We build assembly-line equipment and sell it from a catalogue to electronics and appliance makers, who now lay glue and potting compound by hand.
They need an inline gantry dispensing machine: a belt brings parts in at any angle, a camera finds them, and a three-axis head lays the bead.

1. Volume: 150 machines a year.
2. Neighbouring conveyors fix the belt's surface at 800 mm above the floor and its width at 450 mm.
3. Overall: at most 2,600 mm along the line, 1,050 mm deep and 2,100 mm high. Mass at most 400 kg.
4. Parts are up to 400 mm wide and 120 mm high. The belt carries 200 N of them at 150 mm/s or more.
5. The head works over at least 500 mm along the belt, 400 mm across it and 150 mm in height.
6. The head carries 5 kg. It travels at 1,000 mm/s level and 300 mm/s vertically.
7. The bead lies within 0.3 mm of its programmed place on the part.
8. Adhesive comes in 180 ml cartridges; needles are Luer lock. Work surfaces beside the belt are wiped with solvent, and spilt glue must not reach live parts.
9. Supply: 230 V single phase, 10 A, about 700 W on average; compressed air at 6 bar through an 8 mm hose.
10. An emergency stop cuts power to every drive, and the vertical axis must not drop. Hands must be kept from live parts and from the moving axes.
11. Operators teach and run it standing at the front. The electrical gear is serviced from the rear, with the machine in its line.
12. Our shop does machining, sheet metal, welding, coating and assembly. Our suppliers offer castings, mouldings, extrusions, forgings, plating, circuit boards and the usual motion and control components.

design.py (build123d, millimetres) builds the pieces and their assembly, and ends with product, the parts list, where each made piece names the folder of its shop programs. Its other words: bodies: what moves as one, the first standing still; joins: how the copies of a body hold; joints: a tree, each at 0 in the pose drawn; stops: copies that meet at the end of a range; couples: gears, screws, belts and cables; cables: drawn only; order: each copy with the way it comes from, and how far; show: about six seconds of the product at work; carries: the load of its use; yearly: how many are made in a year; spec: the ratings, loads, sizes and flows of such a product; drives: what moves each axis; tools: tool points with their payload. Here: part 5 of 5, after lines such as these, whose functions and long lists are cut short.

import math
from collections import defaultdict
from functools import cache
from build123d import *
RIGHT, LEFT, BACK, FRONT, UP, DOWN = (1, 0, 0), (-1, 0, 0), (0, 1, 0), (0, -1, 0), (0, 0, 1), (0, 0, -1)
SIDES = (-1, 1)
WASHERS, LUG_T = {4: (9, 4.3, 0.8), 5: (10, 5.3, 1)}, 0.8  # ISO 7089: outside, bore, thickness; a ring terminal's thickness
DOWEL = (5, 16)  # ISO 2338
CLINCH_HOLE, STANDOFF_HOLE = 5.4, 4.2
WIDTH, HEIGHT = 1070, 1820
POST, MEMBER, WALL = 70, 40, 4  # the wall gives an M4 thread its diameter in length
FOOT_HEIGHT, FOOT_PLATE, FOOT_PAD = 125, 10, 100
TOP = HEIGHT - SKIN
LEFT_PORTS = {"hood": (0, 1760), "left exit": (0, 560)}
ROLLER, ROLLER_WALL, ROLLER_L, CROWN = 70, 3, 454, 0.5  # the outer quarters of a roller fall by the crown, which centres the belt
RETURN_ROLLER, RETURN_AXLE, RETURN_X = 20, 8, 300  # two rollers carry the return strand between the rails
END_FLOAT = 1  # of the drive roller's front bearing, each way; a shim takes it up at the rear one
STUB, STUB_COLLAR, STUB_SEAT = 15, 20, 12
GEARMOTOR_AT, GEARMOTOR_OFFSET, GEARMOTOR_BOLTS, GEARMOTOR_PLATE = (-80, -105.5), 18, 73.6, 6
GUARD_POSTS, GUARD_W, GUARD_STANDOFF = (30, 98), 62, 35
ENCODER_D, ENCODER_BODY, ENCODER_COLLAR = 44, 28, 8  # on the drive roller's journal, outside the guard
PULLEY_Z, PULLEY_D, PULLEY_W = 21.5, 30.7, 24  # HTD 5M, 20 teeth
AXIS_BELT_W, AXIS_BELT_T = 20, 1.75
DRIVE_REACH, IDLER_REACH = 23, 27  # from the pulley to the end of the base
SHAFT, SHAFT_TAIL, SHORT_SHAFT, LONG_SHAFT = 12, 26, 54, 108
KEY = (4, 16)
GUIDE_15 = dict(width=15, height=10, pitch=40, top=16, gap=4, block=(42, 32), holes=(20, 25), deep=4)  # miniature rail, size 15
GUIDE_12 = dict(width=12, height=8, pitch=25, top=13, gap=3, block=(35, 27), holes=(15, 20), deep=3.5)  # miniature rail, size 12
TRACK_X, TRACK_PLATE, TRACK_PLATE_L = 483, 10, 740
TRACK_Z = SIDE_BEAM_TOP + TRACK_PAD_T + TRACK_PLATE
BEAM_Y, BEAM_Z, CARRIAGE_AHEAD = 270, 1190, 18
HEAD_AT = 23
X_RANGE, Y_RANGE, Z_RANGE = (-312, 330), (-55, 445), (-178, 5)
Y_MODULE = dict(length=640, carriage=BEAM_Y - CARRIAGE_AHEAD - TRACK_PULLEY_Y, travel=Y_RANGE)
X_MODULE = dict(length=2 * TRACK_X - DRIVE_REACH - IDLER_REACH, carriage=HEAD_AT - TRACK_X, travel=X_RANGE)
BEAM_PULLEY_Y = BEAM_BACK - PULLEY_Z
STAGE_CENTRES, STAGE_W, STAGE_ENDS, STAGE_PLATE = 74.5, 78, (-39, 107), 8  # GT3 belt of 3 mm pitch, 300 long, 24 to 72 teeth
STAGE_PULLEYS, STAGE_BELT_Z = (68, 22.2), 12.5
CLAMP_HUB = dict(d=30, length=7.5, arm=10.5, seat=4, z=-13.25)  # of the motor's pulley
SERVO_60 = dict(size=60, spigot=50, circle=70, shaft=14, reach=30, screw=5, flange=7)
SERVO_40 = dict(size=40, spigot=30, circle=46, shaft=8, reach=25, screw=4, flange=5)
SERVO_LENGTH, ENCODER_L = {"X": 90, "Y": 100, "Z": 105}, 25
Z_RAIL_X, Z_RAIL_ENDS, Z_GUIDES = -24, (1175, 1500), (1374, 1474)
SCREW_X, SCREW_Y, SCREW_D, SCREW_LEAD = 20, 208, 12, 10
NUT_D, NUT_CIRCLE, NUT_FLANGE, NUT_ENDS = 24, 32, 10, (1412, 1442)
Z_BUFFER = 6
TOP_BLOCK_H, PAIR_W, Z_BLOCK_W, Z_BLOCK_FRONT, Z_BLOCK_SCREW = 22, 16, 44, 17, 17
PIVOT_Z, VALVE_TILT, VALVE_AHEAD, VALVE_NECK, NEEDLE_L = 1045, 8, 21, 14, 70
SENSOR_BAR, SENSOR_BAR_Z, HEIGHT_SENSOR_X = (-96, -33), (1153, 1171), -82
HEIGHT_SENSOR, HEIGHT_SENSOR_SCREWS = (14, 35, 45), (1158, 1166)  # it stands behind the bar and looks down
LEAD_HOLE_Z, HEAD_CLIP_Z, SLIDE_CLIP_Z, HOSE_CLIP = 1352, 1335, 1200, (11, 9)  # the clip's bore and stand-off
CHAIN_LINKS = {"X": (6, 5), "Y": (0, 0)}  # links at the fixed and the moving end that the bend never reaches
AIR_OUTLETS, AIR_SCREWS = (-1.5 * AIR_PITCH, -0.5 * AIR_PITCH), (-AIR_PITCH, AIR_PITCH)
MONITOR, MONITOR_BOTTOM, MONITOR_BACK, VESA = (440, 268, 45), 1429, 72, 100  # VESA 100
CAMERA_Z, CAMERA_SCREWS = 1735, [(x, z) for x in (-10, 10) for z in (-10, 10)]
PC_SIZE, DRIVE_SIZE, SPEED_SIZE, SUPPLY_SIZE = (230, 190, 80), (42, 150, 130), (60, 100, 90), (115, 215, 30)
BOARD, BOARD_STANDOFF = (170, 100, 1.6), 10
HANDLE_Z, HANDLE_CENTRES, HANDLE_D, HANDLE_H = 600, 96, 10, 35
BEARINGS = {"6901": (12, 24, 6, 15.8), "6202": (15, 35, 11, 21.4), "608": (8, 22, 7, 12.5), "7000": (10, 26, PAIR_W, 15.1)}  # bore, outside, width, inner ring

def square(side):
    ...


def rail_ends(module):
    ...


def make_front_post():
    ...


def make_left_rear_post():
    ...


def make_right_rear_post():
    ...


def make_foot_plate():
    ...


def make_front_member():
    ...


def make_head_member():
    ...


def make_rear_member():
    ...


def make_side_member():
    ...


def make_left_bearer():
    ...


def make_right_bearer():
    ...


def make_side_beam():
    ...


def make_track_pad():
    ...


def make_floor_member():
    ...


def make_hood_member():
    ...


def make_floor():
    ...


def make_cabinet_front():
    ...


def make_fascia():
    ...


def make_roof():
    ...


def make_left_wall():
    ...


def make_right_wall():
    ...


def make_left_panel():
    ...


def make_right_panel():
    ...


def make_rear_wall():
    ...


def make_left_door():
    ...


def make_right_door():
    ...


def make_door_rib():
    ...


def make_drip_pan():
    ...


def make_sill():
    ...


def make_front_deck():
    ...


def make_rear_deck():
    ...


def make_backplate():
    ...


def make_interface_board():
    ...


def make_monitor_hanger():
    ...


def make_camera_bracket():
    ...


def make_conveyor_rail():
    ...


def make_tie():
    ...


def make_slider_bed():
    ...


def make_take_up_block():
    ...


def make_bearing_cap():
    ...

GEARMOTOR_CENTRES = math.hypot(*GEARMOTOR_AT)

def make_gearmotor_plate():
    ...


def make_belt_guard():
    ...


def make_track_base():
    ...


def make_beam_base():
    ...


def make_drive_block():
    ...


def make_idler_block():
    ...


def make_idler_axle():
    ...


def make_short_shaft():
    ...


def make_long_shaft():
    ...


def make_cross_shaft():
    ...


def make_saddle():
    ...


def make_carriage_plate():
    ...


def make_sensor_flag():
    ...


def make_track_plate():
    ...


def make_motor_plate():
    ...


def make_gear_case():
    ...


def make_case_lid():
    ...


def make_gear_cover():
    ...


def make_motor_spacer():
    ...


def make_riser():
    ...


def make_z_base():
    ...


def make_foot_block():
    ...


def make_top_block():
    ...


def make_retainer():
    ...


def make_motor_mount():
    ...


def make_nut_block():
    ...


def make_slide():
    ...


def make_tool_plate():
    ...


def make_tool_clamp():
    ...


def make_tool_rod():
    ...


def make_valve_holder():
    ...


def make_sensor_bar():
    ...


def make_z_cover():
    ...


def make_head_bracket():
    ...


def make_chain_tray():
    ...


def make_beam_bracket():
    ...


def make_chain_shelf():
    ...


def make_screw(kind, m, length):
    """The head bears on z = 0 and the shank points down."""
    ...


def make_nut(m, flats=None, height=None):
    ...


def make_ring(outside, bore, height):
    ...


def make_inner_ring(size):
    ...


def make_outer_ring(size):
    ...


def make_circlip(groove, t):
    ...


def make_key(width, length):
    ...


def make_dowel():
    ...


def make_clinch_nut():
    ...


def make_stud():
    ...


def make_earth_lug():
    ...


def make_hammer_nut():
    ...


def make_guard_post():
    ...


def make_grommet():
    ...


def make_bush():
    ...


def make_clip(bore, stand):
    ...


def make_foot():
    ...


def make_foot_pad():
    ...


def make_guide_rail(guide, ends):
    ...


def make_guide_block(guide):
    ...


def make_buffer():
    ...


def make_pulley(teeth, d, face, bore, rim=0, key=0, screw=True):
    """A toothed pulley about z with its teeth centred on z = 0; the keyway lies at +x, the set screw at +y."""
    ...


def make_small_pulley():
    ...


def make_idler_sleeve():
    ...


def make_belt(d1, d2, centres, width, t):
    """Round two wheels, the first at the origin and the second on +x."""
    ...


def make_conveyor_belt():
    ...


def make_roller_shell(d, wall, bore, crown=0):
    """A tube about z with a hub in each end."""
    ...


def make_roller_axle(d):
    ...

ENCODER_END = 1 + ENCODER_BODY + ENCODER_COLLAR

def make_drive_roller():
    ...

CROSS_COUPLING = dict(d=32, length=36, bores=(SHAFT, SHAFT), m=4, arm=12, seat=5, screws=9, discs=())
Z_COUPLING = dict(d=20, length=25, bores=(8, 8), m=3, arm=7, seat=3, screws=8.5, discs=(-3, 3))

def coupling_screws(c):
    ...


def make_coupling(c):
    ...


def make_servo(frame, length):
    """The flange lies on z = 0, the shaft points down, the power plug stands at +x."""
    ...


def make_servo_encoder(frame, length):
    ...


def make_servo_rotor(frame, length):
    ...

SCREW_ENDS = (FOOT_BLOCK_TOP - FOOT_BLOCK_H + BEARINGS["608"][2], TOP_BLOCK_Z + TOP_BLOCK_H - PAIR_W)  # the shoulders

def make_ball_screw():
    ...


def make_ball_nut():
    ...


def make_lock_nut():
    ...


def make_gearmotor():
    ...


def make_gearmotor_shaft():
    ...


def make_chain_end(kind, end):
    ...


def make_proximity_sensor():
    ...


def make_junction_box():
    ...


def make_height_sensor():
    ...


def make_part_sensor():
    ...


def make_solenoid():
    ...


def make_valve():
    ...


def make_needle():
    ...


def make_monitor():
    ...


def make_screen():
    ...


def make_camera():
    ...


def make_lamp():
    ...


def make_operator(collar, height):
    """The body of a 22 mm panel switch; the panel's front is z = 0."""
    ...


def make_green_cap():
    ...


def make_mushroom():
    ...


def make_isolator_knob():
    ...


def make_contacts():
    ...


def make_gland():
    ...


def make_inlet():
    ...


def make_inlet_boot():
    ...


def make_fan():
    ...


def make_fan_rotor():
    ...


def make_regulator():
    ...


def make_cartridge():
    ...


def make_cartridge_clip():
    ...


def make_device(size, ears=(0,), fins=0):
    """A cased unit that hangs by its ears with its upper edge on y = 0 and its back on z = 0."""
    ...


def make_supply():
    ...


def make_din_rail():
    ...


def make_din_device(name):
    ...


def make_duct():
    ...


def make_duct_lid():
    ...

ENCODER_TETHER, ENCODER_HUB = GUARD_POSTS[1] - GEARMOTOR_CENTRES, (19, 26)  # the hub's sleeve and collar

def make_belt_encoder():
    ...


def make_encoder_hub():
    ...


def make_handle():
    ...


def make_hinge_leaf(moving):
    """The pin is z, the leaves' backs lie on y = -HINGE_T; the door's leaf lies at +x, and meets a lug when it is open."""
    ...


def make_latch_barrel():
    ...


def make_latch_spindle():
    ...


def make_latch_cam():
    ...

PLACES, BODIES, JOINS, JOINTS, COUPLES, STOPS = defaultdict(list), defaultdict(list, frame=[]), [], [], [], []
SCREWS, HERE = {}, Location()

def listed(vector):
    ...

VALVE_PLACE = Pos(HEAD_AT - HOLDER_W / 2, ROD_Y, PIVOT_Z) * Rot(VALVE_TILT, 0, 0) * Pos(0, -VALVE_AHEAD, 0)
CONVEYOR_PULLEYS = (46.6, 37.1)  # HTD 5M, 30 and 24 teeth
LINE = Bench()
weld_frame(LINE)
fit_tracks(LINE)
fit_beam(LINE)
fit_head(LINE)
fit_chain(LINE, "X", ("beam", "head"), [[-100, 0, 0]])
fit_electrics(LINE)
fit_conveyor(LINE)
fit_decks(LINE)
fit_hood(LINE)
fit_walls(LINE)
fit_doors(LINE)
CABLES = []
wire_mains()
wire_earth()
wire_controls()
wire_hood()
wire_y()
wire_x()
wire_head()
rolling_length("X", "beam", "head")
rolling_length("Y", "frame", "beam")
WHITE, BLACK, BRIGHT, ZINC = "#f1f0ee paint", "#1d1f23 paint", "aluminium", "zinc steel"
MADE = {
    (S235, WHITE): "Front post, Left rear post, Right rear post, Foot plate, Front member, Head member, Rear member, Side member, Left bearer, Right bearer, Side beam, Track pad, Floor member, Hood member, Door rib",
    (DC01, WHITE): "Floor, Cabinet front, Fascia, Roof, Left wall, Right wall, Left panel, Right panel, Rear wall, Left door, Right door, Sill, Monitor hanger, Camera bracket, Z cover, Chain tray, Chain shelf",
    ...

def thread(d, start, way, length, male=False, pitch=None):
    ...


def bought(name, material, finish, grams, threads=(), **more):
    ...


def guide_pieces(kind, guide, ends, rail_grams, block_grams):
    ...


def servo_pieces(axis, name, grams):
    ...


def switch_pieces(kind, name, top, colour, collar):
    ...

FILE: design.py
def pulley_piece(name, grams, bore, outside):
    return bought(f"timing pulley {name}", "aluminium", BRIGHT, grams, [thread(4, (0, bore / 2, 0), BACK, (outside - bore) / 2)])


def coupling_piece(name, c, grams):
    return bought(name, "aluminium", BRIGHT, grams, [thread(c["m"], (x, -0.75, z), FRONT, c["d"] / 4 + 1) for x, _, z in coupling_screws(c)])


BALL_SCREW, IDLER, GEARMOTOR = "ball screw and nut 12 x 10, thread 246 long, C7", "toothed idler HTD 5M, 20 teeth, on two sealed ball bearings, bore 10", "AC gear motor 230 V 90 W, 90 mm frame, 20:1, with tachometer"
FOOT, VALVE, SCREEN = "levelling foot M16 x 120, base 100, rubber pad, 800 kg", "air-operated diaphragm dispense valve, 7 bar, Luer-lock outlet", "touch monitor 18.5 inch, 230 V 20 W, USB, VESA 100"
FAN, GLAND, DUCT = "axial fan 120 x 120 x 25, 24 V 4 W, 135 m3/h", "cable gland M16 x 1.5, cable 4.5 to 10 mm, nylon", "slotted wiring duct 80 x 60 with lid"
HINGE, LATCH, ENCODER = "surface hinge 40 x 40, zinc, with a stop at 120 degrees", "quarter-turn cam latch 22 mm, grip adjustable from 30 to 50", "hollow-shaft encoder 24 V, 2000 lines, bore 15, with spring tether"
TAIL_ROLLER, RETURN_IDLER = "crowned conveyor idler roller 70 x 454, on sealed ball bearings, axle 15", "conveyor return roller 20 x 454, on sealed ball bearings, axle 8"
BOUGHT = {
    **SCREWS,
    **{f"Bearing {size} {ring}": {"bought": f"BEARING {size}"} for size in ("6901", "6202", "608") for ring in ("inner", "outer")},
    **{f"Bearing 7000 {ring}": bought("angular-contact ball bearing pair 7000 DF, 10 x 26 x 16", "bearing steel", "ground steel", grams) for ring, grams in (("inner", 12), ("outer", 26))},
    **{f"Washer M{m}": {"bought": f"ISO7089 M{m}"} for m in WASHERS}, "Dowel": {"bought": f"ISO2338 {DOWEL[0]}x{DOWEL[1]}"},
    "Shim ring": bought("shim ring 25 x 35 x 1, steel, DIN 988", "steel", "bright steel", 3.7),
    "Nut M3": {"bought": "ISO4032 M3"}, "Nut M4": {"bought": "ISO4032 M4"}, "Thin nut M8": {"bought": "ISO4035 M8"}, "Nut M16": {"bought": "ISO4032 M16"}, "Clinch nut": {"bought": "CLINCH M4"}, "Stud": {"bought": "STUD M4x10"}, "Standoff": {"bought": f"STANDOFF M3x{BOARD_STANDOFF}"},
    "Circlip 12": bought("external retaining ring DIN 471, for a 12 mm shaft", "spring steel", "blackened spring steel", 0.5),
    "Circlip 8": bought("external retaining ring DIN 471, for an 8 mm shaft", "spring steel", "blackened spring steel", 0.2),
    "Key 4x16": bought("parallel key DIN6885 A 4 x 4 x 16, steel C45", "steel C45", "bright steel", 1.9),
    "Key 5x20": bought("parallel key DIN6885 A 5 x 5 x 20, steel C45", "steel C45", "bright steel", 3.7),
    "Hammer nut": bought("hammer nut for profile 40, slot 8, M6, steel", "mild steel", ZINC, 4.6, [thread(6, (0, 0, 2.2), DOWN, 7.2)]),
    "Guard post": bought("hexagon standoff M4 x 35, male and female, steel", "mild steel", ZINC, 11, [thread(4, (0, 0, 0), DOWN, 6, True), thread(4, (0, 0, GUARD_STANDOFF), DOWN, 10)]),
    "Lock nut": bought("bearing lock nut M10 x 1", "steel", "blackened steel", 7, [thread(10, (0, 0, 0), UP, 9, pitch=1)]),
    "Grommet": bought("rubber grommet for a 25 mm hole, 25 x 19, 4 mm panel", "rubber", "#e6e6e4 rubber", 3, flexible=True),
    "Cable bush": bought("nylon snap bush for a 13 mm hole, bore 11", "PA6", "black plastic", 0.5, flexible=True),
    "Cable clip": bought("self-adhesive cable clip for a 20 mm bundle", "PA6", "white plastic", 1.1), "Hose clip": bought("self-adhesive cable clip for an 11 mm bundle", "PA6", "black plastic", 0.8),
    "Mains inlet": bought("IEC appliance inlet C14, 10 A, screwed, 6.3 mm tabs", "PA6 V0", "black plastic", 12),
    "Inlet boot": bought("insulating boot for the back of a C14 inlet", "PVC", "black plastic", 4, flexible=True),
    "Foot": bought(FOOT, "steel", "#55585c steel", 620, [thread(16, (0, 0, 43), UP, FOOT_HEIGHT - 13, True)]), "Foot pad": bought(FOOT, "rubber", "#b5653a rubber", 35),
    **guide_pieces("Track", GUIDE_15, rail_ends(Y_MODULE), 1.06, 59), **guide_pieces("Beam", GUIDE_15, rail_ends(X_MODULE), 1.06, 59), **guide_pieces("Z", GUIDE_12, Z_RAIL_ENDS, 0.65, 34),
    "Buffer": bought("urethane stop block 16 x 30 x 18, with steel sleeves", "TPU", "black rubber", 12), "Ring buffer": bought("rubber buffer ring 24 x 14 x 6, self-adhesive", "rubber", "black rubber", 2),
    "Axis pulley": pulley_piece("HTD 5M, 20 teeth, 20 mm belt, bore 12, keyway", 38, SHAFT, PULLEY_D),
    "Large pulley": pulley_piece("GT3, 3 mm pitch, 72 teeth, 15 mm belt, bore 12, keyway", 155, SHAFT, STAGE_PULLEYS[0]),
    "Small pulley": bought("timing pulley GT3, 3 mm pitch, 24 teeth, 15 mm belt, bore 14, slit clamp hub", "aluminium", BRIGHT, 24, [thread(3, (CLAMP_HUB["arm"], -0.75, CLAMP_HUB["z"]), FRONT, 9)]),
    "Roller pulley": pulley_piece("HTD 5M, 30 teeth, 15 mm belt, bore 15, keyway", 80, STUB, CONVEYOR_PULLEYS[0]),
    "Gearmotor pulley": pulley_piece("HTD 5M, 24 teeth, 15 mm belt, bore 15, keyway", 48, STUB, CONVEYOR_PULLEYS[1]),
    "Idler pulley": bought(IDLER, "aluminium", BRIGHT, 36), "Idler sleeve": bought(IDLER, "bearing steel", "ground steel", 16),
    "Track belt": bought("timing belt HTD 5M, 20 wide, steel cords, open, 1480 long", "rubber", "black rubber", 120, flexible=True),
    "Beam belt": bought("timing belt HTD 5M, 20 wide, steel cords, open, 2030 long", "rubber", "black rubber", 165, flexible=True),
    "Stage belt": bought("timing belt GT3, 3 mm pitch, 15 wide, glass cords, endless, 300 long, 100 teeth", "rubber", "black rubber", 12, flexible=True),
    "Drive belt": bought("timing belt round-tooth 5 mm, 15 wide, endless, 400 long, 80 teeth", "rubber", "black rubber", 24, flexible=True),
    "Conveyor belt": bought("flat conveyor belt, 2 mm PVC on polyester, 450 x 4510", "fabric", "#3fa877 plastic", 4700, flexible=True),  # 4523 as tensioned
    "Drive roller": bought("crowned conveyor drive roller 70 x 454, balanced, on a through shaft with 15 mm journals and a keyway", "mild steel", ZINC, 4300),
    "Tail roller": bought(TAIL_ROLLER, "mild steel", ZINC, 2800), "Tail axle": bought(TAIL_ROLLER, "mild steel", ZINC, 670),
    "Return roller": bought(RETURN_IDLER, "mild steel", ZINC, 340), "Return axle": bought(RETURN_IDLER, "mild steel", ZINC, 190),
    "Cross coupling": coupling_piece("slit clamp coupling 32 x 36, bores 12 and 12", CROSS_COUPLING, 60), "Z coupling": coupling_piece("flexible double-disc coupling 20 x 25, 1 N m, slit clamp hubs, bores 8 and 8", Z_COUPLING, 17),
    **servo_pieces("X", "AC servo motor 200 W, 0.64 N m, 3000 rpm, 60 mm flange, 17-bit encoder", 950),
    **servo_pieces("Y", "AC servo motor 400 W, 1.27 N m, 3000 rpm, 60 mm flange, 17-bit encoder", 1250),
    **servo_pieces("Z", "AC servo motor 100 W, 0.32 N m, 3000 rpm, 40 mm flange, 17-bit encoder, 24 V spring brake", 650),
    "Ball screw": bought(BALL_SCREW, "bearing steel", "bright steel", 220, [thread(10, (0, 0, SCREW_ENDS[1] + PAIR_W - 1), UP, 11, True, 1)]), "Ball nut": bought(BALL_SCREW, "bearing steel", "grey steel", 137),
    "Gearmotor": bought(GEARMOTOR, "aluminium", "#4a4e54 paint", 4500, [thread(6, (x, y - GEARMOTOR_OFFSET, 0), DOWN, 14) for x, y in square(GEARMOTOR_BOLTS)]), "Gearmotor shaft": bought(GEARMOTOR, "steel", "bright steel", 130),
    **{f"{kind} chain {name} end": bought(f"drag chain 18 x 37, {order}: its {name} end, with the bracket", "PA6", "black plastic", 18 + 12 * links)
       for kind, order in (("X", "R 55, 890 long"), ("Y", "R 50, with a shelf in every link, 530 long")) for name, links in zip(("fixed", "moving"), CHAIN_LINKS[kind])},
    "Proximity sensor": bought("flat inductive proximity sensor 24 V NPN, sensing 4 mm from its long side", "PBT-GF30", "#c9b23a plastic", 8), "Junction box": bought("sensor junction box, 5 ways, 24 V", "PA6", "black plastic", 12),
    "Height sensor": bought("laser distance sensor 24 V, 100 to 400 mm, RS-485", "aluminium", "#6b6d70 paint", 45, [thread(3, (0, 0, z - SENSOR_BAR_Z[0]), BACK, 6) for z in HEIGHT_SENSOR_SCREWS]), "Part sensor": bought("diffuse photoelectric sensor 24 V, on its foot", "PBT-GF30", "black plastic", 45),
    "Solenoid valve": bought("miniature pneumatic solenoid valve 3/2, 24 V 2 W, closed at rest", "aluminium", BRIGHT, 45),
    "Dispense valve": bought(VALVE, "aluminium", "#2a2a2c paint", 85, [thread(7.8, (0, 0, -58), UP, 4, pitch=2.5)]),
    "Needle": bought("dispensing tip 19 G, Luer lock", "stainless steel", "stainless steel", 2, [thread(7.8, (0, 0, -54), DOWN, 4, True, 2.5)]),
    "Monitor": bought(SCREEN, "ABS", "black plastic", 1700, [thread(4, (x, y, 0), UP, 9) for x, y in square(VESA)]), "Monitor screen": bought(SCREEN, "PET", "#10161f plastic", 700),
    "Camera": bought("GigE camera, 10 megapixels, 3 W over Ethernet, with 8 mm C-mount lens", "aluminium", BLACK, 170, [thread(3, (0, y, z), LEFT, 5) for y, z in CAMERA_SCREWS]),
    "LED bar": bought("LED bar light 24 V 8 W with diffuser and swivel brackets", "aluminium", BRIGHT, 260),
    **switch_pieces("Start button", "green push button for a 22 mm hole, 24 V, two normally open contacts", "cap", "#0f7a50 plastic", "#24453a plastic"),
    **switch_pieces("Stop button", "latching emergency stop button for a 22 mm hole, 24 V, two normally closed contacts", "head", "#e01c3c plastic", "black plastic"),
    **switch_pieces("Isolator", "main switch 22 mm, 2-pole, 230 V 16 A, finger-safe terminals", "knob", "red plastic", "yellow plastic"),
    "Cable gland": bought(GLAND, "PA6", "black plastic", 7, [thread(16, (0, 0, 0), DOWN, 9, True, 1.5)]), "Cable gland nut": bought(GLAND, "PA6", "black plastic", 2, [thread(16, (0, 0, 0), UP, 5, pitch=1.5)]),
    "Fan": bought(FAN, "PBT-GF30", "black plastic", 102), "Fan rotor": bought(FAN, "PBT-GF30", "dark grey plastic", 70),
    "Air regulator": bought("air unit: venting shut-off valve, filter, two regulators with gauges, 10 bar, 8 mm inlet, 4 mm outlets", "aluminium", "#8b8f93 paint", 820, [thread(4, (x, 0, 0), UP, 9) for x in AIR_SCREWS]),
    "Glue cartridge": bought("cartridge retainer with cap, 7 bar, holding a full 180 ml adhesive cartridge", "aluminium", BRIGHT, 480), "Cartridge clip": bought("spring pipe clip for 48 mm, screwed", "PA6", "black plastic", 8),
    "Industrial PC": bought("fanless industrial PC 230 V 60 W, finger-safe terminals, with four-axis motion card, RS-485, USB and three gigabit ports", "aluminium", "#3a3d42 paint", 3600),
    "Speed controller": bought("speed controller for AC gear motor 90 W, 230 V, finger-safe terminals", "ABS V0", "grey plastic", 300),
    **{f"{axis} servo drive": bought(f"AC servo drive 230 V {watts} W, finger-safe terminals", "PC-ABS V0", "black plastic", 900) for axis, watts in (("X", 200), ("Y", 400), ("Z", 100))},
    "Power supply": bought("switching power supply 230 V to 24 V 8.8 A, in a metal case with wall brackets and finger-safe terminals", "aluminium", BRIGHT, 680),
    "DIN rail": bought("DIN rail 35 x 7.5, 520 long", "mild steel", ZINC, 175), "Wire duct": bought(DUCT, "PVC", "grey plastic", 330), "Wire duct lid": bought(DUCT, "PVC", "grey plastic", 150),
    "Breaker": bought("circuit breaker 2-pole C10, 230 V 10 A, finger-safe terminals", "PA6 V0", "white plastic", 220), "Mains filter": bought("mains filter 230 V 10 A for DIN rail, finger-safe terminals", "PA6 V0", "grey plastic", 300),
    "Terminal row": bought("row of finger-safe DIN rail terminals, 230 V 24 A, with earth terminals", "PA6 V0", "grey plastic", 260), "Contactor": bought("contactor 230 V 12 A, coil 24 V 3 W, with mirror contact and finger-safe terminals", "PA6 V0", "dark grey plastic", 380),
    "Safety relay": bought("two-channel safety relay 24 V 3 W, manual reset", "PA6 V0", "yellow plastic", 230), "Earth lug": bought("crimp ring terminal M4 for a 2.5 mm2 earth wire", "copper", "tin", 0.75),
    "Belt encoder": bought(ENCODER, "aluminium", "#3a3d42 paint", 110), "Encoder hub": bought(ENCODER, "stainless steel", "stainless steel", 42, [thread(4, (0, STUB / 2, ENCODER_END - ENCODER_COLLAR / 2), BACK, (ENCODER_HUB[1] - STUB) / 2)]),
    "Door handle": bought("bow handle 10 mm, 96 between its M4 holes", "aluminium", "black anodised aluminium", 30, [thread(4, (s * HANDLE_CENTRES / 2, 0, 0), UP, 10) for s in SIDES]),
    "Hinge leaf": bought(HINGE, "zinc", BLACK, 22), "Hinge foot": bought(HINGE, "zinc", BLACK, 30),
    "Latch barrel": bought(LATCH, "zinc", "chrome", 35, [thread(22, (0, 0, -0.5), DOWN, 16, True, 1.5)]), "Latch spindle": bought(LATCH, "zinc", "chrome", 35),
    "Latch nut": bought(LATCH, "mild steel", ZINC, 8, [thread(22, (0, 0, 0), UP, 5, pitch=1.5)]), "Latch cam": bought(LATCH, "mild steel", ZINC, 25),
}


def copies(piece, shape):
    return [place * shape for place in PLACES[piece]]


if __name__ == "__main__":
    assembly = Compound(children=[
        *copies("Front post", make_front_post()),  # Front post
        *copies("Left rear post", make_left_rear_post()),  # Left rear post
        *copies("Right rear post", make_right_rear_post()),  # Right rear post
        *copies("Foot plate", make_foot_plate()),  # Foot plate
        *copies("Side member", make_side_member()),  # Side member
        *copies("Front member", make_front_member()),  # Front member
        *copies("Rear member", make_rear_member()),  # Rear member
        *copies("Floor member", make_floor_member()),  # Floor member
        *copies("Floor", make_floor()),  # Floor
        *copies("Left bearer", make_left_bearer()),  # Left bearer
        *copies("Right bearer", make_right_bearer()),  # Right bearer
        *copies("Side beam", make_side_beam()),  # Side beam
        *copies("Track pad", make_track_pad()),  # Track pad
        *copies("Head member", make_head_member()),  # Head member
        *copies("Hood member", make_hood_member()),  # Hood member
        *copies("Track base", make_track_base()),  # Track base
        *copies("Drive block", make_drive_block()),  # Drive block
        *copies("Short shaft", make_short_shaft()),  # Short shaft
        *copies("Idler block", make_idler_block()),  # Idler block
        *copies("Idler axle", make_idler_axle()),  # Idler axle
        *copies("Saddle", make_saddle()),  # Saddle
        *copies("Carriage plate", make_carriage_plate()),  # Carriage plate
        *copies("Track plate", make_track_plate()),  # Track plate
        *copies("Long shaft", make_long_shaft()),  # Long shaft
        *copies("Sensor flag", make_sensor_flag()),  # Sensor flag
        *copies("Motor spacer", make_motor_spacer()),  # Motor spacer
        *copies("Motor plate", make_motor_plate()),  # Motor plate
        *copies("Gear cover", make_gear_cover()),  # Gear cover
        *copies("Cross shaft", make_cross_shaft()),  # Cross shaft
        *copies("Beam base", make_beam_base()),  # Beam base
        *copies("Riser", make_riser()),  # Riser
        *copies("Chain tray", make_chain_tray()),  # Chain tray
        *copies("Gear case", make_gear_case()),  # Gear case
        *copies("Case lid", make_case_lid()),  # Case lid
        *copies("Beam bracket", make_beam_bracket()),  # Beam bracket
        *copies("Z base", make_z_base()),  # Z base
        *copies("Nut block", make_nut_block()),  # Nut block
        *copies("Foot block", make_foot_block()),  # Foot block
        *copies("Top block", make_top_block()),  # Top block
        *copies("Retainer", make_retainer()),  # Retainer
        *copies("Motor mount", make_motor_mount()),  # Motor mount
        *copies("Head bracket", make_head_bracket()),  # Head bracket
        *copies("Slide", make_slide()),  # Slide
        *copies("Tool plate", make_tool_plate()),  # Tool plate
        *copies("Tool clamp", make_tool_clamp()),  # Tool clamp
        *copies("Tool rod", make_tool_rod()),  # Tool rod
        *copies("Valve holder", make_valve_holder()),  # Valve holder
        *copies("Sensor bar", make_sensor_bar()),  # Sensor bar
        *copies("Z cover", make_z_cover()),  # Z cover
        *copies("Backplate", make_backplate()),  # Backplate
        *copies("Interface board", make_interface_board()),  # Interface board
        *copies("Conveyor rail", make_conveyor_rail()),  # Conveyor rail
        *copies("Tie", make_tie()),  # Tie
        *copies("Slider bed", make_slider_bed()),  # Slider bed
        *copies("Take-up block", make_take_up_block()),  # Take-up block
        *copies("Bearing cap", make_bearing_cap()),  # Bearing cap
        *copies("Gearmotor plate", make_gearmotor_plate()),  # Gearmotor plate
        *copies("Belt guard", make_belt_guard()),  # Belt guard
        *copies("Drip pan", make_drip_pan()),  # Drip pan
        *copies("Cabinet front", make_cabinet_front()),  # Cabinet front
        *copies("Front deck", make_front_deck()),  # Front deck
        *copies("Sill", make_sill()),  # Sill
        *copies("Rear deck", make_rear_deck()),  # Rear deck
        *copies("Camera bracket", make_camera_bracket()),  # Camera bracket
        *copies("Monitor hanger", make_monitor_hanger()),  # Monitor hanger
        *copies("Fascia", make_fascia()),  # Fascia
        *copies("Roof", make_roof()),  # Roof
        *copies("Left wall", make_left_wall()),  # Left wall
        *copies("Left panel", make_left_panel()),  # Left panel
        *copies("Right wall", make_right_wall()),  # Right wall
        *copies("Right panel", make_right_panel()),  # Right panel
        *copies("Chain shelf", make_chain_shelf()),  # Chain shelf
        *copies("Rear wall", make_rear_wall()),  # Rear wall
        *copies("Left door", make_left_door()),  # Left door
        *copies("Door rib", make_door_rib()),  # Door rib
        *copies("Right door", make_right_door()),  # Right door
        *copies("Clinch nut", make_clinch_nut()),  # Clinch nut
        *copies("Foot", make_foot()),  # Foot
        *copies("Foot pad", make_foot_pad()),  # Foot pad
        *copies("Nut M16", make_nut(16)),  # Nut M16
        *copies("Grommet", make_grommet()),  # Grommet
        *copies("Cable bush", make_bush()),  # Cable bush
        *copies("Cable clip", make_clip(20, TOP - MEMBER - LEFT_PORTS["hood"][1])),  # Cable clip
        *copies("Track rail", make_guide_rail(GUIDE_15, rail_ends(Y_MODULE))),  # Track rail
        *copies("Track guide block", make_guide_block(GUIDE_15)),  # Track guide block
        *copies("Buffer", make_buffer()),  # Buffer
        *copies("Axis pulley", make_pulley(20, PULLEY_D, PULLEY_W - 2.4, SHAFT, rim=1.2, key=KEY[0])),  # Axis pulley
        *copies("Key 4x16", make_key(*KEY)),  # Key 4x16
        *copies("Bearing 6901 inner", make_inner_ring("6901")),  # Bearing 6901 inner
        *copies("Bearing 6901 outer", make_outer_ring("6901")),  # Bearing 6901 outer
        *copies("Circlip 12", make_circlip(11.5, 1)),  # Circlip 12
        *copies("Idler pulley", make_pulley(20, PULLEY_D, PULLEY_W - 2.4, 15, rim=1.2, screw=False)),  # Idler pulley
        *copies("Idler sleeve", make_idler_sleeve()),  # Idler sleeve
        *copies("Track belt", make_belt(PULLEY_D, PULLEY_D, Y_MODULE["length"] + DRIVE_REACH + IDLER_REACH, AXIS_BELT_W, AXIS_BELT_T)),  # Track belt
        *copies("Proximity sensor", make_proximity_sensor()),  # Proximity sensor
        *copies("Large pulley", make_pulley(72, STAGE_PULLEYS[0], 17, SHAFT, key=KEY[0])),  # Large pulley
        *copies("Y motor", make_servo(SERVO_60, SERVO_LENGTH["Y"])),  # Y motor
        *copies("Y encoder", make_servo_encoder(SERVO_60, SERVO_LENGTH["Y"])),  # Y encoder
        *copies("Y rotor", make_servo_rotor(SERVO_60, SERVO_LENGTH["Y"])),  # Y rotor
        *copies("Small pulley", make_small_pulley()),  # Small pulley
        *copies("Washer M4", make_ring(*WASHERS[4])),  # Washer M4
        *copies("Washer M5", make_ring(*WASHERS[5])),  # Washer M5
        *copies("Dowel", make_dowel()),  # Dowel
        *copies("Stage belt", make_belt(*STAGE_PULLEYS, STAGE_CENTRES, 15, 1.2)),  # Stage belt
        *copies("Cross coupling", make_coupling(CROSS_COUPLING)),  # Cross coupling
        *copies("Beam rail", make_guide_rail(GUIDE_15, rail_ends(X_MODULE))),  # Beam rail
        *copies("Beam guide block", make_guide_block(GUIDE_15)),  # Beam guide block
        *copies("Beam belt", make_belt(PULLEY_D, PULLEY_D, 2 * TRACK_X, AXIS_BELT_W, AXIS_BELT_T)),  # Beam belt
        *copies("X motor", make_servo(SERVO_60, SERVO_LENGTH["X"])),  # X motor
        *copies("X encoder", make_servo_encoder(SERVO_60, SERVO_LENGTH["X"])),  # X encoder
        *copies("X rotor", make_servo_rotor(SERVO_60, SERVO_LENGTH["X"])),  # X rotor
        *copies("Junction box", make_junction_box()),  # Junction box
        *copies("Z rail", make_guide_rail(GUIDE_12, Z_RAIL_ENDS)),  # Z rail
        *copies("Z guide block", make_guide_block(GUIDE_12)),  # Z guide block
        *copies("Ball screw", make_ball_screw()),  # Ball screw
        *copies("Ball nut", make_ball_nut()),  # Ball nut
        *copies("Ring buffer", make_ring(24, 14, Z_BUFFER)),  # Ring buffer
        *copies("Bearing 608 inner", make_inner_ring("608")),  # Bearing 608 inner
        *copies("Bearing 608 outer", make_outer_ring("608")),  # Bearing 608 outer
        *copies("Circlip 8", make_circlip(7.6, 0.8)),  # Circlip 8
        *copies("Bearing 7000 inner", make_inner_ring("7000")),  # Bearing 7000 inner
        *copies("Bearing 7000 outer", make_outer_ring("7000")),  # Bearing 7000 outer
        *copies("Lock nut", make_lock_nut()),  # Lock nut
        *copies("Z coupling", make_coupling(Z_COUPLING)),  # Z coupling
        *copies("Z motor", make_servo(SERVO_40, SERVO_LENGTH["Z"])),  # Z motor
        *copies("Z encoder", make_servo_encoder(SERVO_40, SERVO_LENGTH["Z"])),  # Z encoder
        *copies("Z rotor", make_servo_rotor(SERVO_40, SERVO_LENGTH["Z"])),  # Z rotor
        *copies("Solenoid valve", make_solenoid()),  # Solenoid valve
        *copies("Hose clip", make_clip(*HOSE_CLIP)),  # Hose clip
        *copies("Cartridge clip", make_cartridge_clip()),  # Cartridge clip
        *copies("Glue cartridge", make_cartridge()),  # Glue cartridge
        *copies("Dispense valve", make_valve()),  # Dispense valve
        *copies("Needle", make_needle()),  # Needle
        *copies("Height sensor", make_height_sensor()),  # Height sensor

        *copies("X chain fixed end", make_chain_end("X", 0)),  # X chain fixed end
        *copies("X chain moving end", make_chain_end("X", 1)),  # X chain moving end
        *copies("Standoff", make_ring(STANDOFF_HOLE, 3, BOARD_STANDOFF)),  # Standoff
        *copies("Power supply", make_supply()),  # Power supply
        *copies("Industrial PC", make_device(PC_SIZE, ears=(-100, 100), fins=14)),  # Industrial PC
        *copies("Speed controller", make_device(SPEED_SIZE)),  # Speed controller
        *copies("Z servo drive", make_device(DRIVE_SIZE)),  # Z servo drive
        *copies("X servo drive", make_device(DRIVE_SIZE)),  # X servo drive
        *copies("Y servo drive", make_device(DRIVE_SIZE)),  # Y servo drive
        *copies("DIN rail", make_din_rail()),  # DIN rail
        *copies("Breaker", make_din_device("Breaker")),  # Breaker
        *copies("Mains filter", make_din_device("Mains filter")),  # Mains filter
        *copies("Terminal row", make_din_device("Terminal row")),  # Terminal row
        *copies("Contactor", make_din_device("Contactor")),  # Contactor
        *copies("Safety relay", make_din_device("Safety relay")),  # Safety relay
        *copies("Wire duct", make_duct()),  # Wire duct
        *copies("Wire duct lid", make_duct_lid()),  # Wire duct lid
        *copies("Earth lug", make_earth_lug()),  # Earth lug
        *copies("Hammer nut", make_hammer_nut()),  # Hammer nut
        *copies("Thin nut M8", make_nut(8)),  # Thin nut M8
        *copies("Tail roller", make_roller_shell(ROLLER, ROLLER_WALL, STUB + 0.1, CROWN)),  # Tail roller
        *copies("Tail axle", make_roller_axle(STUB)),  # Tail axle
        *copies("Return roller", make_roller_shell(RETURN_ROLLER, 1.5, RETURN_AXLE + 0.1)),  # Return roller
        *copies("Return axle", make_roller_axle(RETURN_AXLE)),  # Return axle
        *copies("Drive roller", make_drive_roller()),  # Drive roller
        *copies("Shim ring", make_ring(BEARINGS["6202"][1], 25, END_FLOAT)),  # Shim ring
        *copies("Bearing 6202 inner", make_inner_ring("6202")),  # Bearing 6202 inner
        *copies("Bearing 6202 outer", make_outer_ring("6202")),  # Bearing 6202 outer
        *copies("Stud", make_stud()),  # Stud
        *copies("Nut M4", make_nut(4)),  # Nut M4
        *copies("Conveyor belt", make_conveyor_belt()),  # Conveyor belt
        *copies("Gearmotor", make_gearmotor()),  # Gearmotor
        *copies("Gearmotor shaft", make_gearmotor_shaft()),  # Gearmotor shaft
        *copies("Key 5x20", make_key(5, 20)),  # Key 5x20
        *copies("Roller pulley", make_pulley(30, CONVEYOR_PULLEYS[0], 17, STUB, rim=1.5, key=5)),  # Roller pulley
        *copies("Gearmotor pulley", make_pulley(24, CONVEYOR_PULLEYS[1], 17, STUB, rim=1.5, key=5)),  # Gearmotor pulley
        *copies("Drive belt", make_belt(*CONVEYOR_PULLEYS[::-1], GEARMOTOR_CENTRES, 15, AXIS_BELT_T)),  # Drive belt
        *copies("Guard post", make_guard_post()),  # Guard post
        *copies("Belt encoder", make_belt_encoder()),  # Belt encoder
        *copies("Encoder hub", make_encoder_hub()),  # Encoder hub
        *copies("Start button body", make_operator(29.5, 11)),  # Start button body
        *copies("Start button cap", make_green_cap()),  # Start button cap
        *copies("Start button nut", make_ring(29, 22, 6)),  # Start button nut
        *copies("Start button contacts", make_contacts()),  # Start button contacts
        *copies("Stop button body", make_operator(29.5, 11)),  # Stop button body
        *copies("Stop button head", make_mushroom()),  # Stop button head
        *copies("Stop button nut", make_ring(29, 22, 6)),  # Stop button nut
        *copies("Stop button contacts", make_contacts()),  # Stop button contacts
        *copies("Part sensor", make_part_sensor()),  # Part sensor
        *copies("Camera", make_camera()),  # Camera
        *copies("LED bar", make_lamp()),  # LED bar
        *copies("Monitor", make_monitor()),  # Monitor
        *copies("Monitor screen", make_screen()),  # Monitor screen
        *copies("Fan", make_fan()),  # Fan
        *copies("Fan rotor", make_fan_rotor()),  # Fan rotor
        *copies("Isolator body", make_operator(56, 6)),  # Isolator body
        *copies("Isolator knob", make_isolator_knob()),  # Isolator knob
        *copies("Isolator nut", make_ring(29, 22, 6)),  # Isolator nut
        *copies("Isolator contacts", make_contacts()),  # Isolator contacts
        *copies("Cable gland", make_gland()),  # Cable gland
        *copies("Cable gland nut", make_nut(16, 21, 5)),  # Cable gland nut
        *copies("Mains inlet", make_inlet()),  # Mains inlet
        *copies("Inlet boot", make_inlet_boot()),  # Inlet boot
        *copies("Nut M3", make_nut(3)),  # Nut M3
        *copies("Air regulator", make_regulator()),  # Air regulator
        *copies("Y chain fixed end", make_chain_end("Y", 0)),  # Y chain fixed end
        *copies("Y chain moving end", make_chain_end("Y", 1)),  # Y chain moving end
        *copies("Hinge leaf", make_hinge_leaf(moving=True)),  # Hinge leaf
        *copies("Hinge foot", make_hinge_leaf(moving=False)),  # Hinge foot
        *copies("Door handle", make_handle()),  # Door handle
        *copies("Latch barrel", make_latch_barrel()),  # Latch barrel
        *copies("Latch spindle", make_latch_spindle()),  # Latch spindle
        *copies("Latch nut", make_nut(22, 27, 5)),  # Latch nut
        *copies("Latch cam", make_latch_cam()),  # Latch cam
        *copies("Button screw M3x6", make_screw("Button screw", 3, 6)),  # Button screw M3x6
        *copies("Button screw M4x6", make_screw("Button screw", 4, 6)),  # Button screw M4x6
        *copies("Button screw M4x8", make_screw("Button screw", 4, 8)),  # Button screw M4x8
        *copies("Button screw M4x10", make_screw("Button screw", 4, 10)),  # Button screw M4x10
        *copies("Button screw M4x35", make_screw("Button screw", 4, 35)),  # Button screw M4x35
        *copies("Button screw M6x12", make_screw("Button screw", 6, 12)),  # Button screw M6x12
        *copies("Cap screw M3x8", make_screw("Cap screw", 3, 8)),  # Cap screw M3x8
        *copies("Cap screw M3x10", make_screw("Cap screw", 3, 10)),  # Cap screw M3x10
        *copies("Cap screw M3x12", make_screw("Cap screw", 3, 12)),  # Cap screw M3x12
        *copies("Cap screw M3x16", make_screw("Cap screw", 3, 16)),  # Cap screw M3x16
        *copies("Cap screw M3x20", make_screw("Cap screw", 3, 20)),  # Cap screw M3x20
        *copies("Cap screw M3x30", make_screw("Cap screw", 3, 30)),  # Cap screw M3x30
        *copies("Cap screw M4x8", make_screw("Cap screw", 4, 8)),  # Cap screw M4x8
        *copies("Cap screw M4x10", make_screw("Cap screw", 4, 10)),  # Cap screw M4x10
        *copies("Cap screw M4x12", make_screw("Cap screw", 4, 12)),  # Cap screw M4x12
        *copies("Cap screw M4x14", make_screw("Cap screw", 4, 14)),  # Cap screw M4x14
        *copies("Cap screw M4x16", make_screw("Cap screw", 4, 16)),  # Cap screw M4x16
        *copies("Cap screw M4x20", make_screw("Cap screw", 4, 20)),  # Cap screw M4x20
        *copies("Cap screw M4x25", make_screw("Cap screw", 4, 25)),  # Cap screw M4x25
        *copies("Cap screw M4x30", make_screw("Cap screw", 4, 30)),  # Cap screw M4x30
        *copies("Cap screw M4x40", make_screw("Cap screw", 4, 40)),  # Cap screw M4x40
        *copies("Cap screw M4x60", make_screw("Cap screw", 4, 60)),  # Cap screw M4x60
        *copies("Cap screw M4x65", make_screw("Cap screw", 4, 65)),  # Cap screw M4x65
        *copies("Cap screw M5x14", make_screw("Cap screw", 5, 14)),  # Cap screw M5x14
        *copies("Cap screw M5x16", make_screw("Cap screw", 5, 16)),  # Cap screw M5x16
        *copies("Cap screw M5x18", make_screw("Cap screw", 5, 18)),  # Cap screw M5x18
        *copies("Cap screw M5x20", make_screw("Cap screw", 5, 20)),  # Cap screw M5x20
        *copies("Cap screw M5x65", make_screw("Cap screw", 5, 65)),  # Cap screw M5x65
        *copies("Cap screw M6x12", make_screw("Cap screw", 6, 12)),  # Cap screw M6x12
        *copies("Cap screw M6x16", make_screw("Cap screw", 6, 16)),  # Cap screw M6x16
        *copies("Cap screw M6x18", make_screw("Cap screw", 6, 18)),  # Cap screw M6x18
        *copies("Cap screw M6x20", make_screw("Cap screw", 6, 20)),  # Cap screw M6x20
        *copies("Cap screw M6x30", make_screw("Cap screw", 6, 30)),  # Cap screw M6x30
        *copies("Countersunk screw M3x8", make_screw("Countersunk screw", 3, 8)),  # Countersunk screw M3x8
        *copies("Countersunk screw M4x8", make_screw("Countersunk screw", 4, 8)),  # Countersunk screw M4x8
        *copies("Countersunk screw M4x10", make_screw("Countersunk screw", 4, 10)),  # Countersunk screw M4x10
        *copies("Countersunk screw M4x12", make_screw("Countersunk screw", 4, 12)),  # Countersunk screw M4x12
        *copies("Countersunk screw M4x16", make_screw("Countersunk screw", 4, 16)),  # Countersunk screw M4x16
        *copies("Countersunk screw M5x16", make_screw("Countersunk screw", 5, 16)),  # Countersunk screw M5x16
        *copies("Hexagon bolt M4x30", make_screw("Hexagon bolt", 4, 30)),  # Hexagon bolt M4x30
        *copies("Hexagon bolt M8x55", make_screw("Hexagon bolt", 8, 55)),  # Hexagon bolt M8x55
        *copies("Set screw M4x6", make_screw("Set screw", 4, 6)),  # Set screw M4x6
        *copies("Set screw M5x6", make_screw("Set screw", 5, 6)),  # Set screw M5x6
    ])

NEEDLE_TIP = listed((VALVE_PLACE * Pos(0, 0, -NEEDLE_L)).position)
SLIDES = [
    {"name": "y", "type": "slide", "on": "frame", "moves": "beam", "at": [TRACK_X, BEAM_Y - CARRIAGE_AHEAD, TRACK_Z + PULLEY_Z], "axis": list(BACK), "range": list(Y_RANGE)},
    {"name": "x", "type": "slide", "on": "beam", "moves": "head", "at": [HEAD_AT, BEAM_PULLEY_Y, BEAM_Z], "axis": list(RIGHT), "range": list(X_RANGE)},
    {"name": "z", "type": "slide", "on": "head", "moves": "slide", "at": [HEAD_AT + SCREW_X, SCREW_Y, NUT_ENDS[1]], "axis": list(UP), "range": list(Z_RANGE)},
]

product = {
    "name": "Inline vision-guided gantry dispenser",
    "yearly": 150,
    "pieces": {**{name: {"folder": name.lower().replace(" ", "_").replace("-", "_"), "material": material, "finish": finish} for (material, finish), names in MADE.items() for name in names.split(", ")}, **BOUGHT},
    "bodies": dict(BODIES),
    "joins": JOINS,
    "joints": SLIDES + sorted(JOINTS, key=lambda joint: joint["on"].endswith("door")),
    "stops": STOPS,
    "couples": COUPLES,
    # Thrust is motor torque x 2 pi / travel a turn x 0.9, with 33.3 mm a turn on X and Y and 10 on Z; a servo peaks at three times its rating
    "drives": [
        {"joint": "y", "by": ["Y motor-1", "Y rotor-1"], "rated": 215, "peak": 645, "speed": 1000},
        {"joint": "x", "by": ["X motor-1", "X rotor-1"], "rated": 108, "peak": 324, "speed": 1000},
        {"joint": "z", "by": ["Z motor-1", "Z rotor-1"], "rated": 180, "peak": 540, "speed": 300, "brake": True},
        {"joint": "conveyor", "by": ["Gearmotor-1", "Gearmotor shaft-1"], "rated": 10, "peak": 12, "speed": 310},
    ],
    "tools": [{"on": "Needle-1", "at": NEEDLE_TIP, "payload_kg": 5}],
    "cables": CABLES,
    "order": LINE.steps,
    "show": [
        {"move": {"conveyor": 300, "x": -170, "y": 90}, "seconds": 1.2},
        {"move": {"z": -170}, "seconds": 0.6},
        {"move": {"x": 190}, "seconds": 0.9, "steady": True},
        {"move": {"y": 340}, "seconds": 0.7, "steady": True},
        {"move": {"x": -170}, "seconds": 0.9, "steady": True},
        {"move": {"y": 90}, "seconds": 0.7, "steady": True},
        {"move": {"z": 0}, "seconds": 0.6},
        {"move": {"conveyor": 600, "x": 0, "y": 0}, "seconds": 1.2},
    ],
    "carries": [{"on": ["Slider bed-1"], "newtons": 200}],
    "spec": {"size": [2250, 950, HEIGHT], "grams": 300000, "volts": 230, "watts": 700},
}
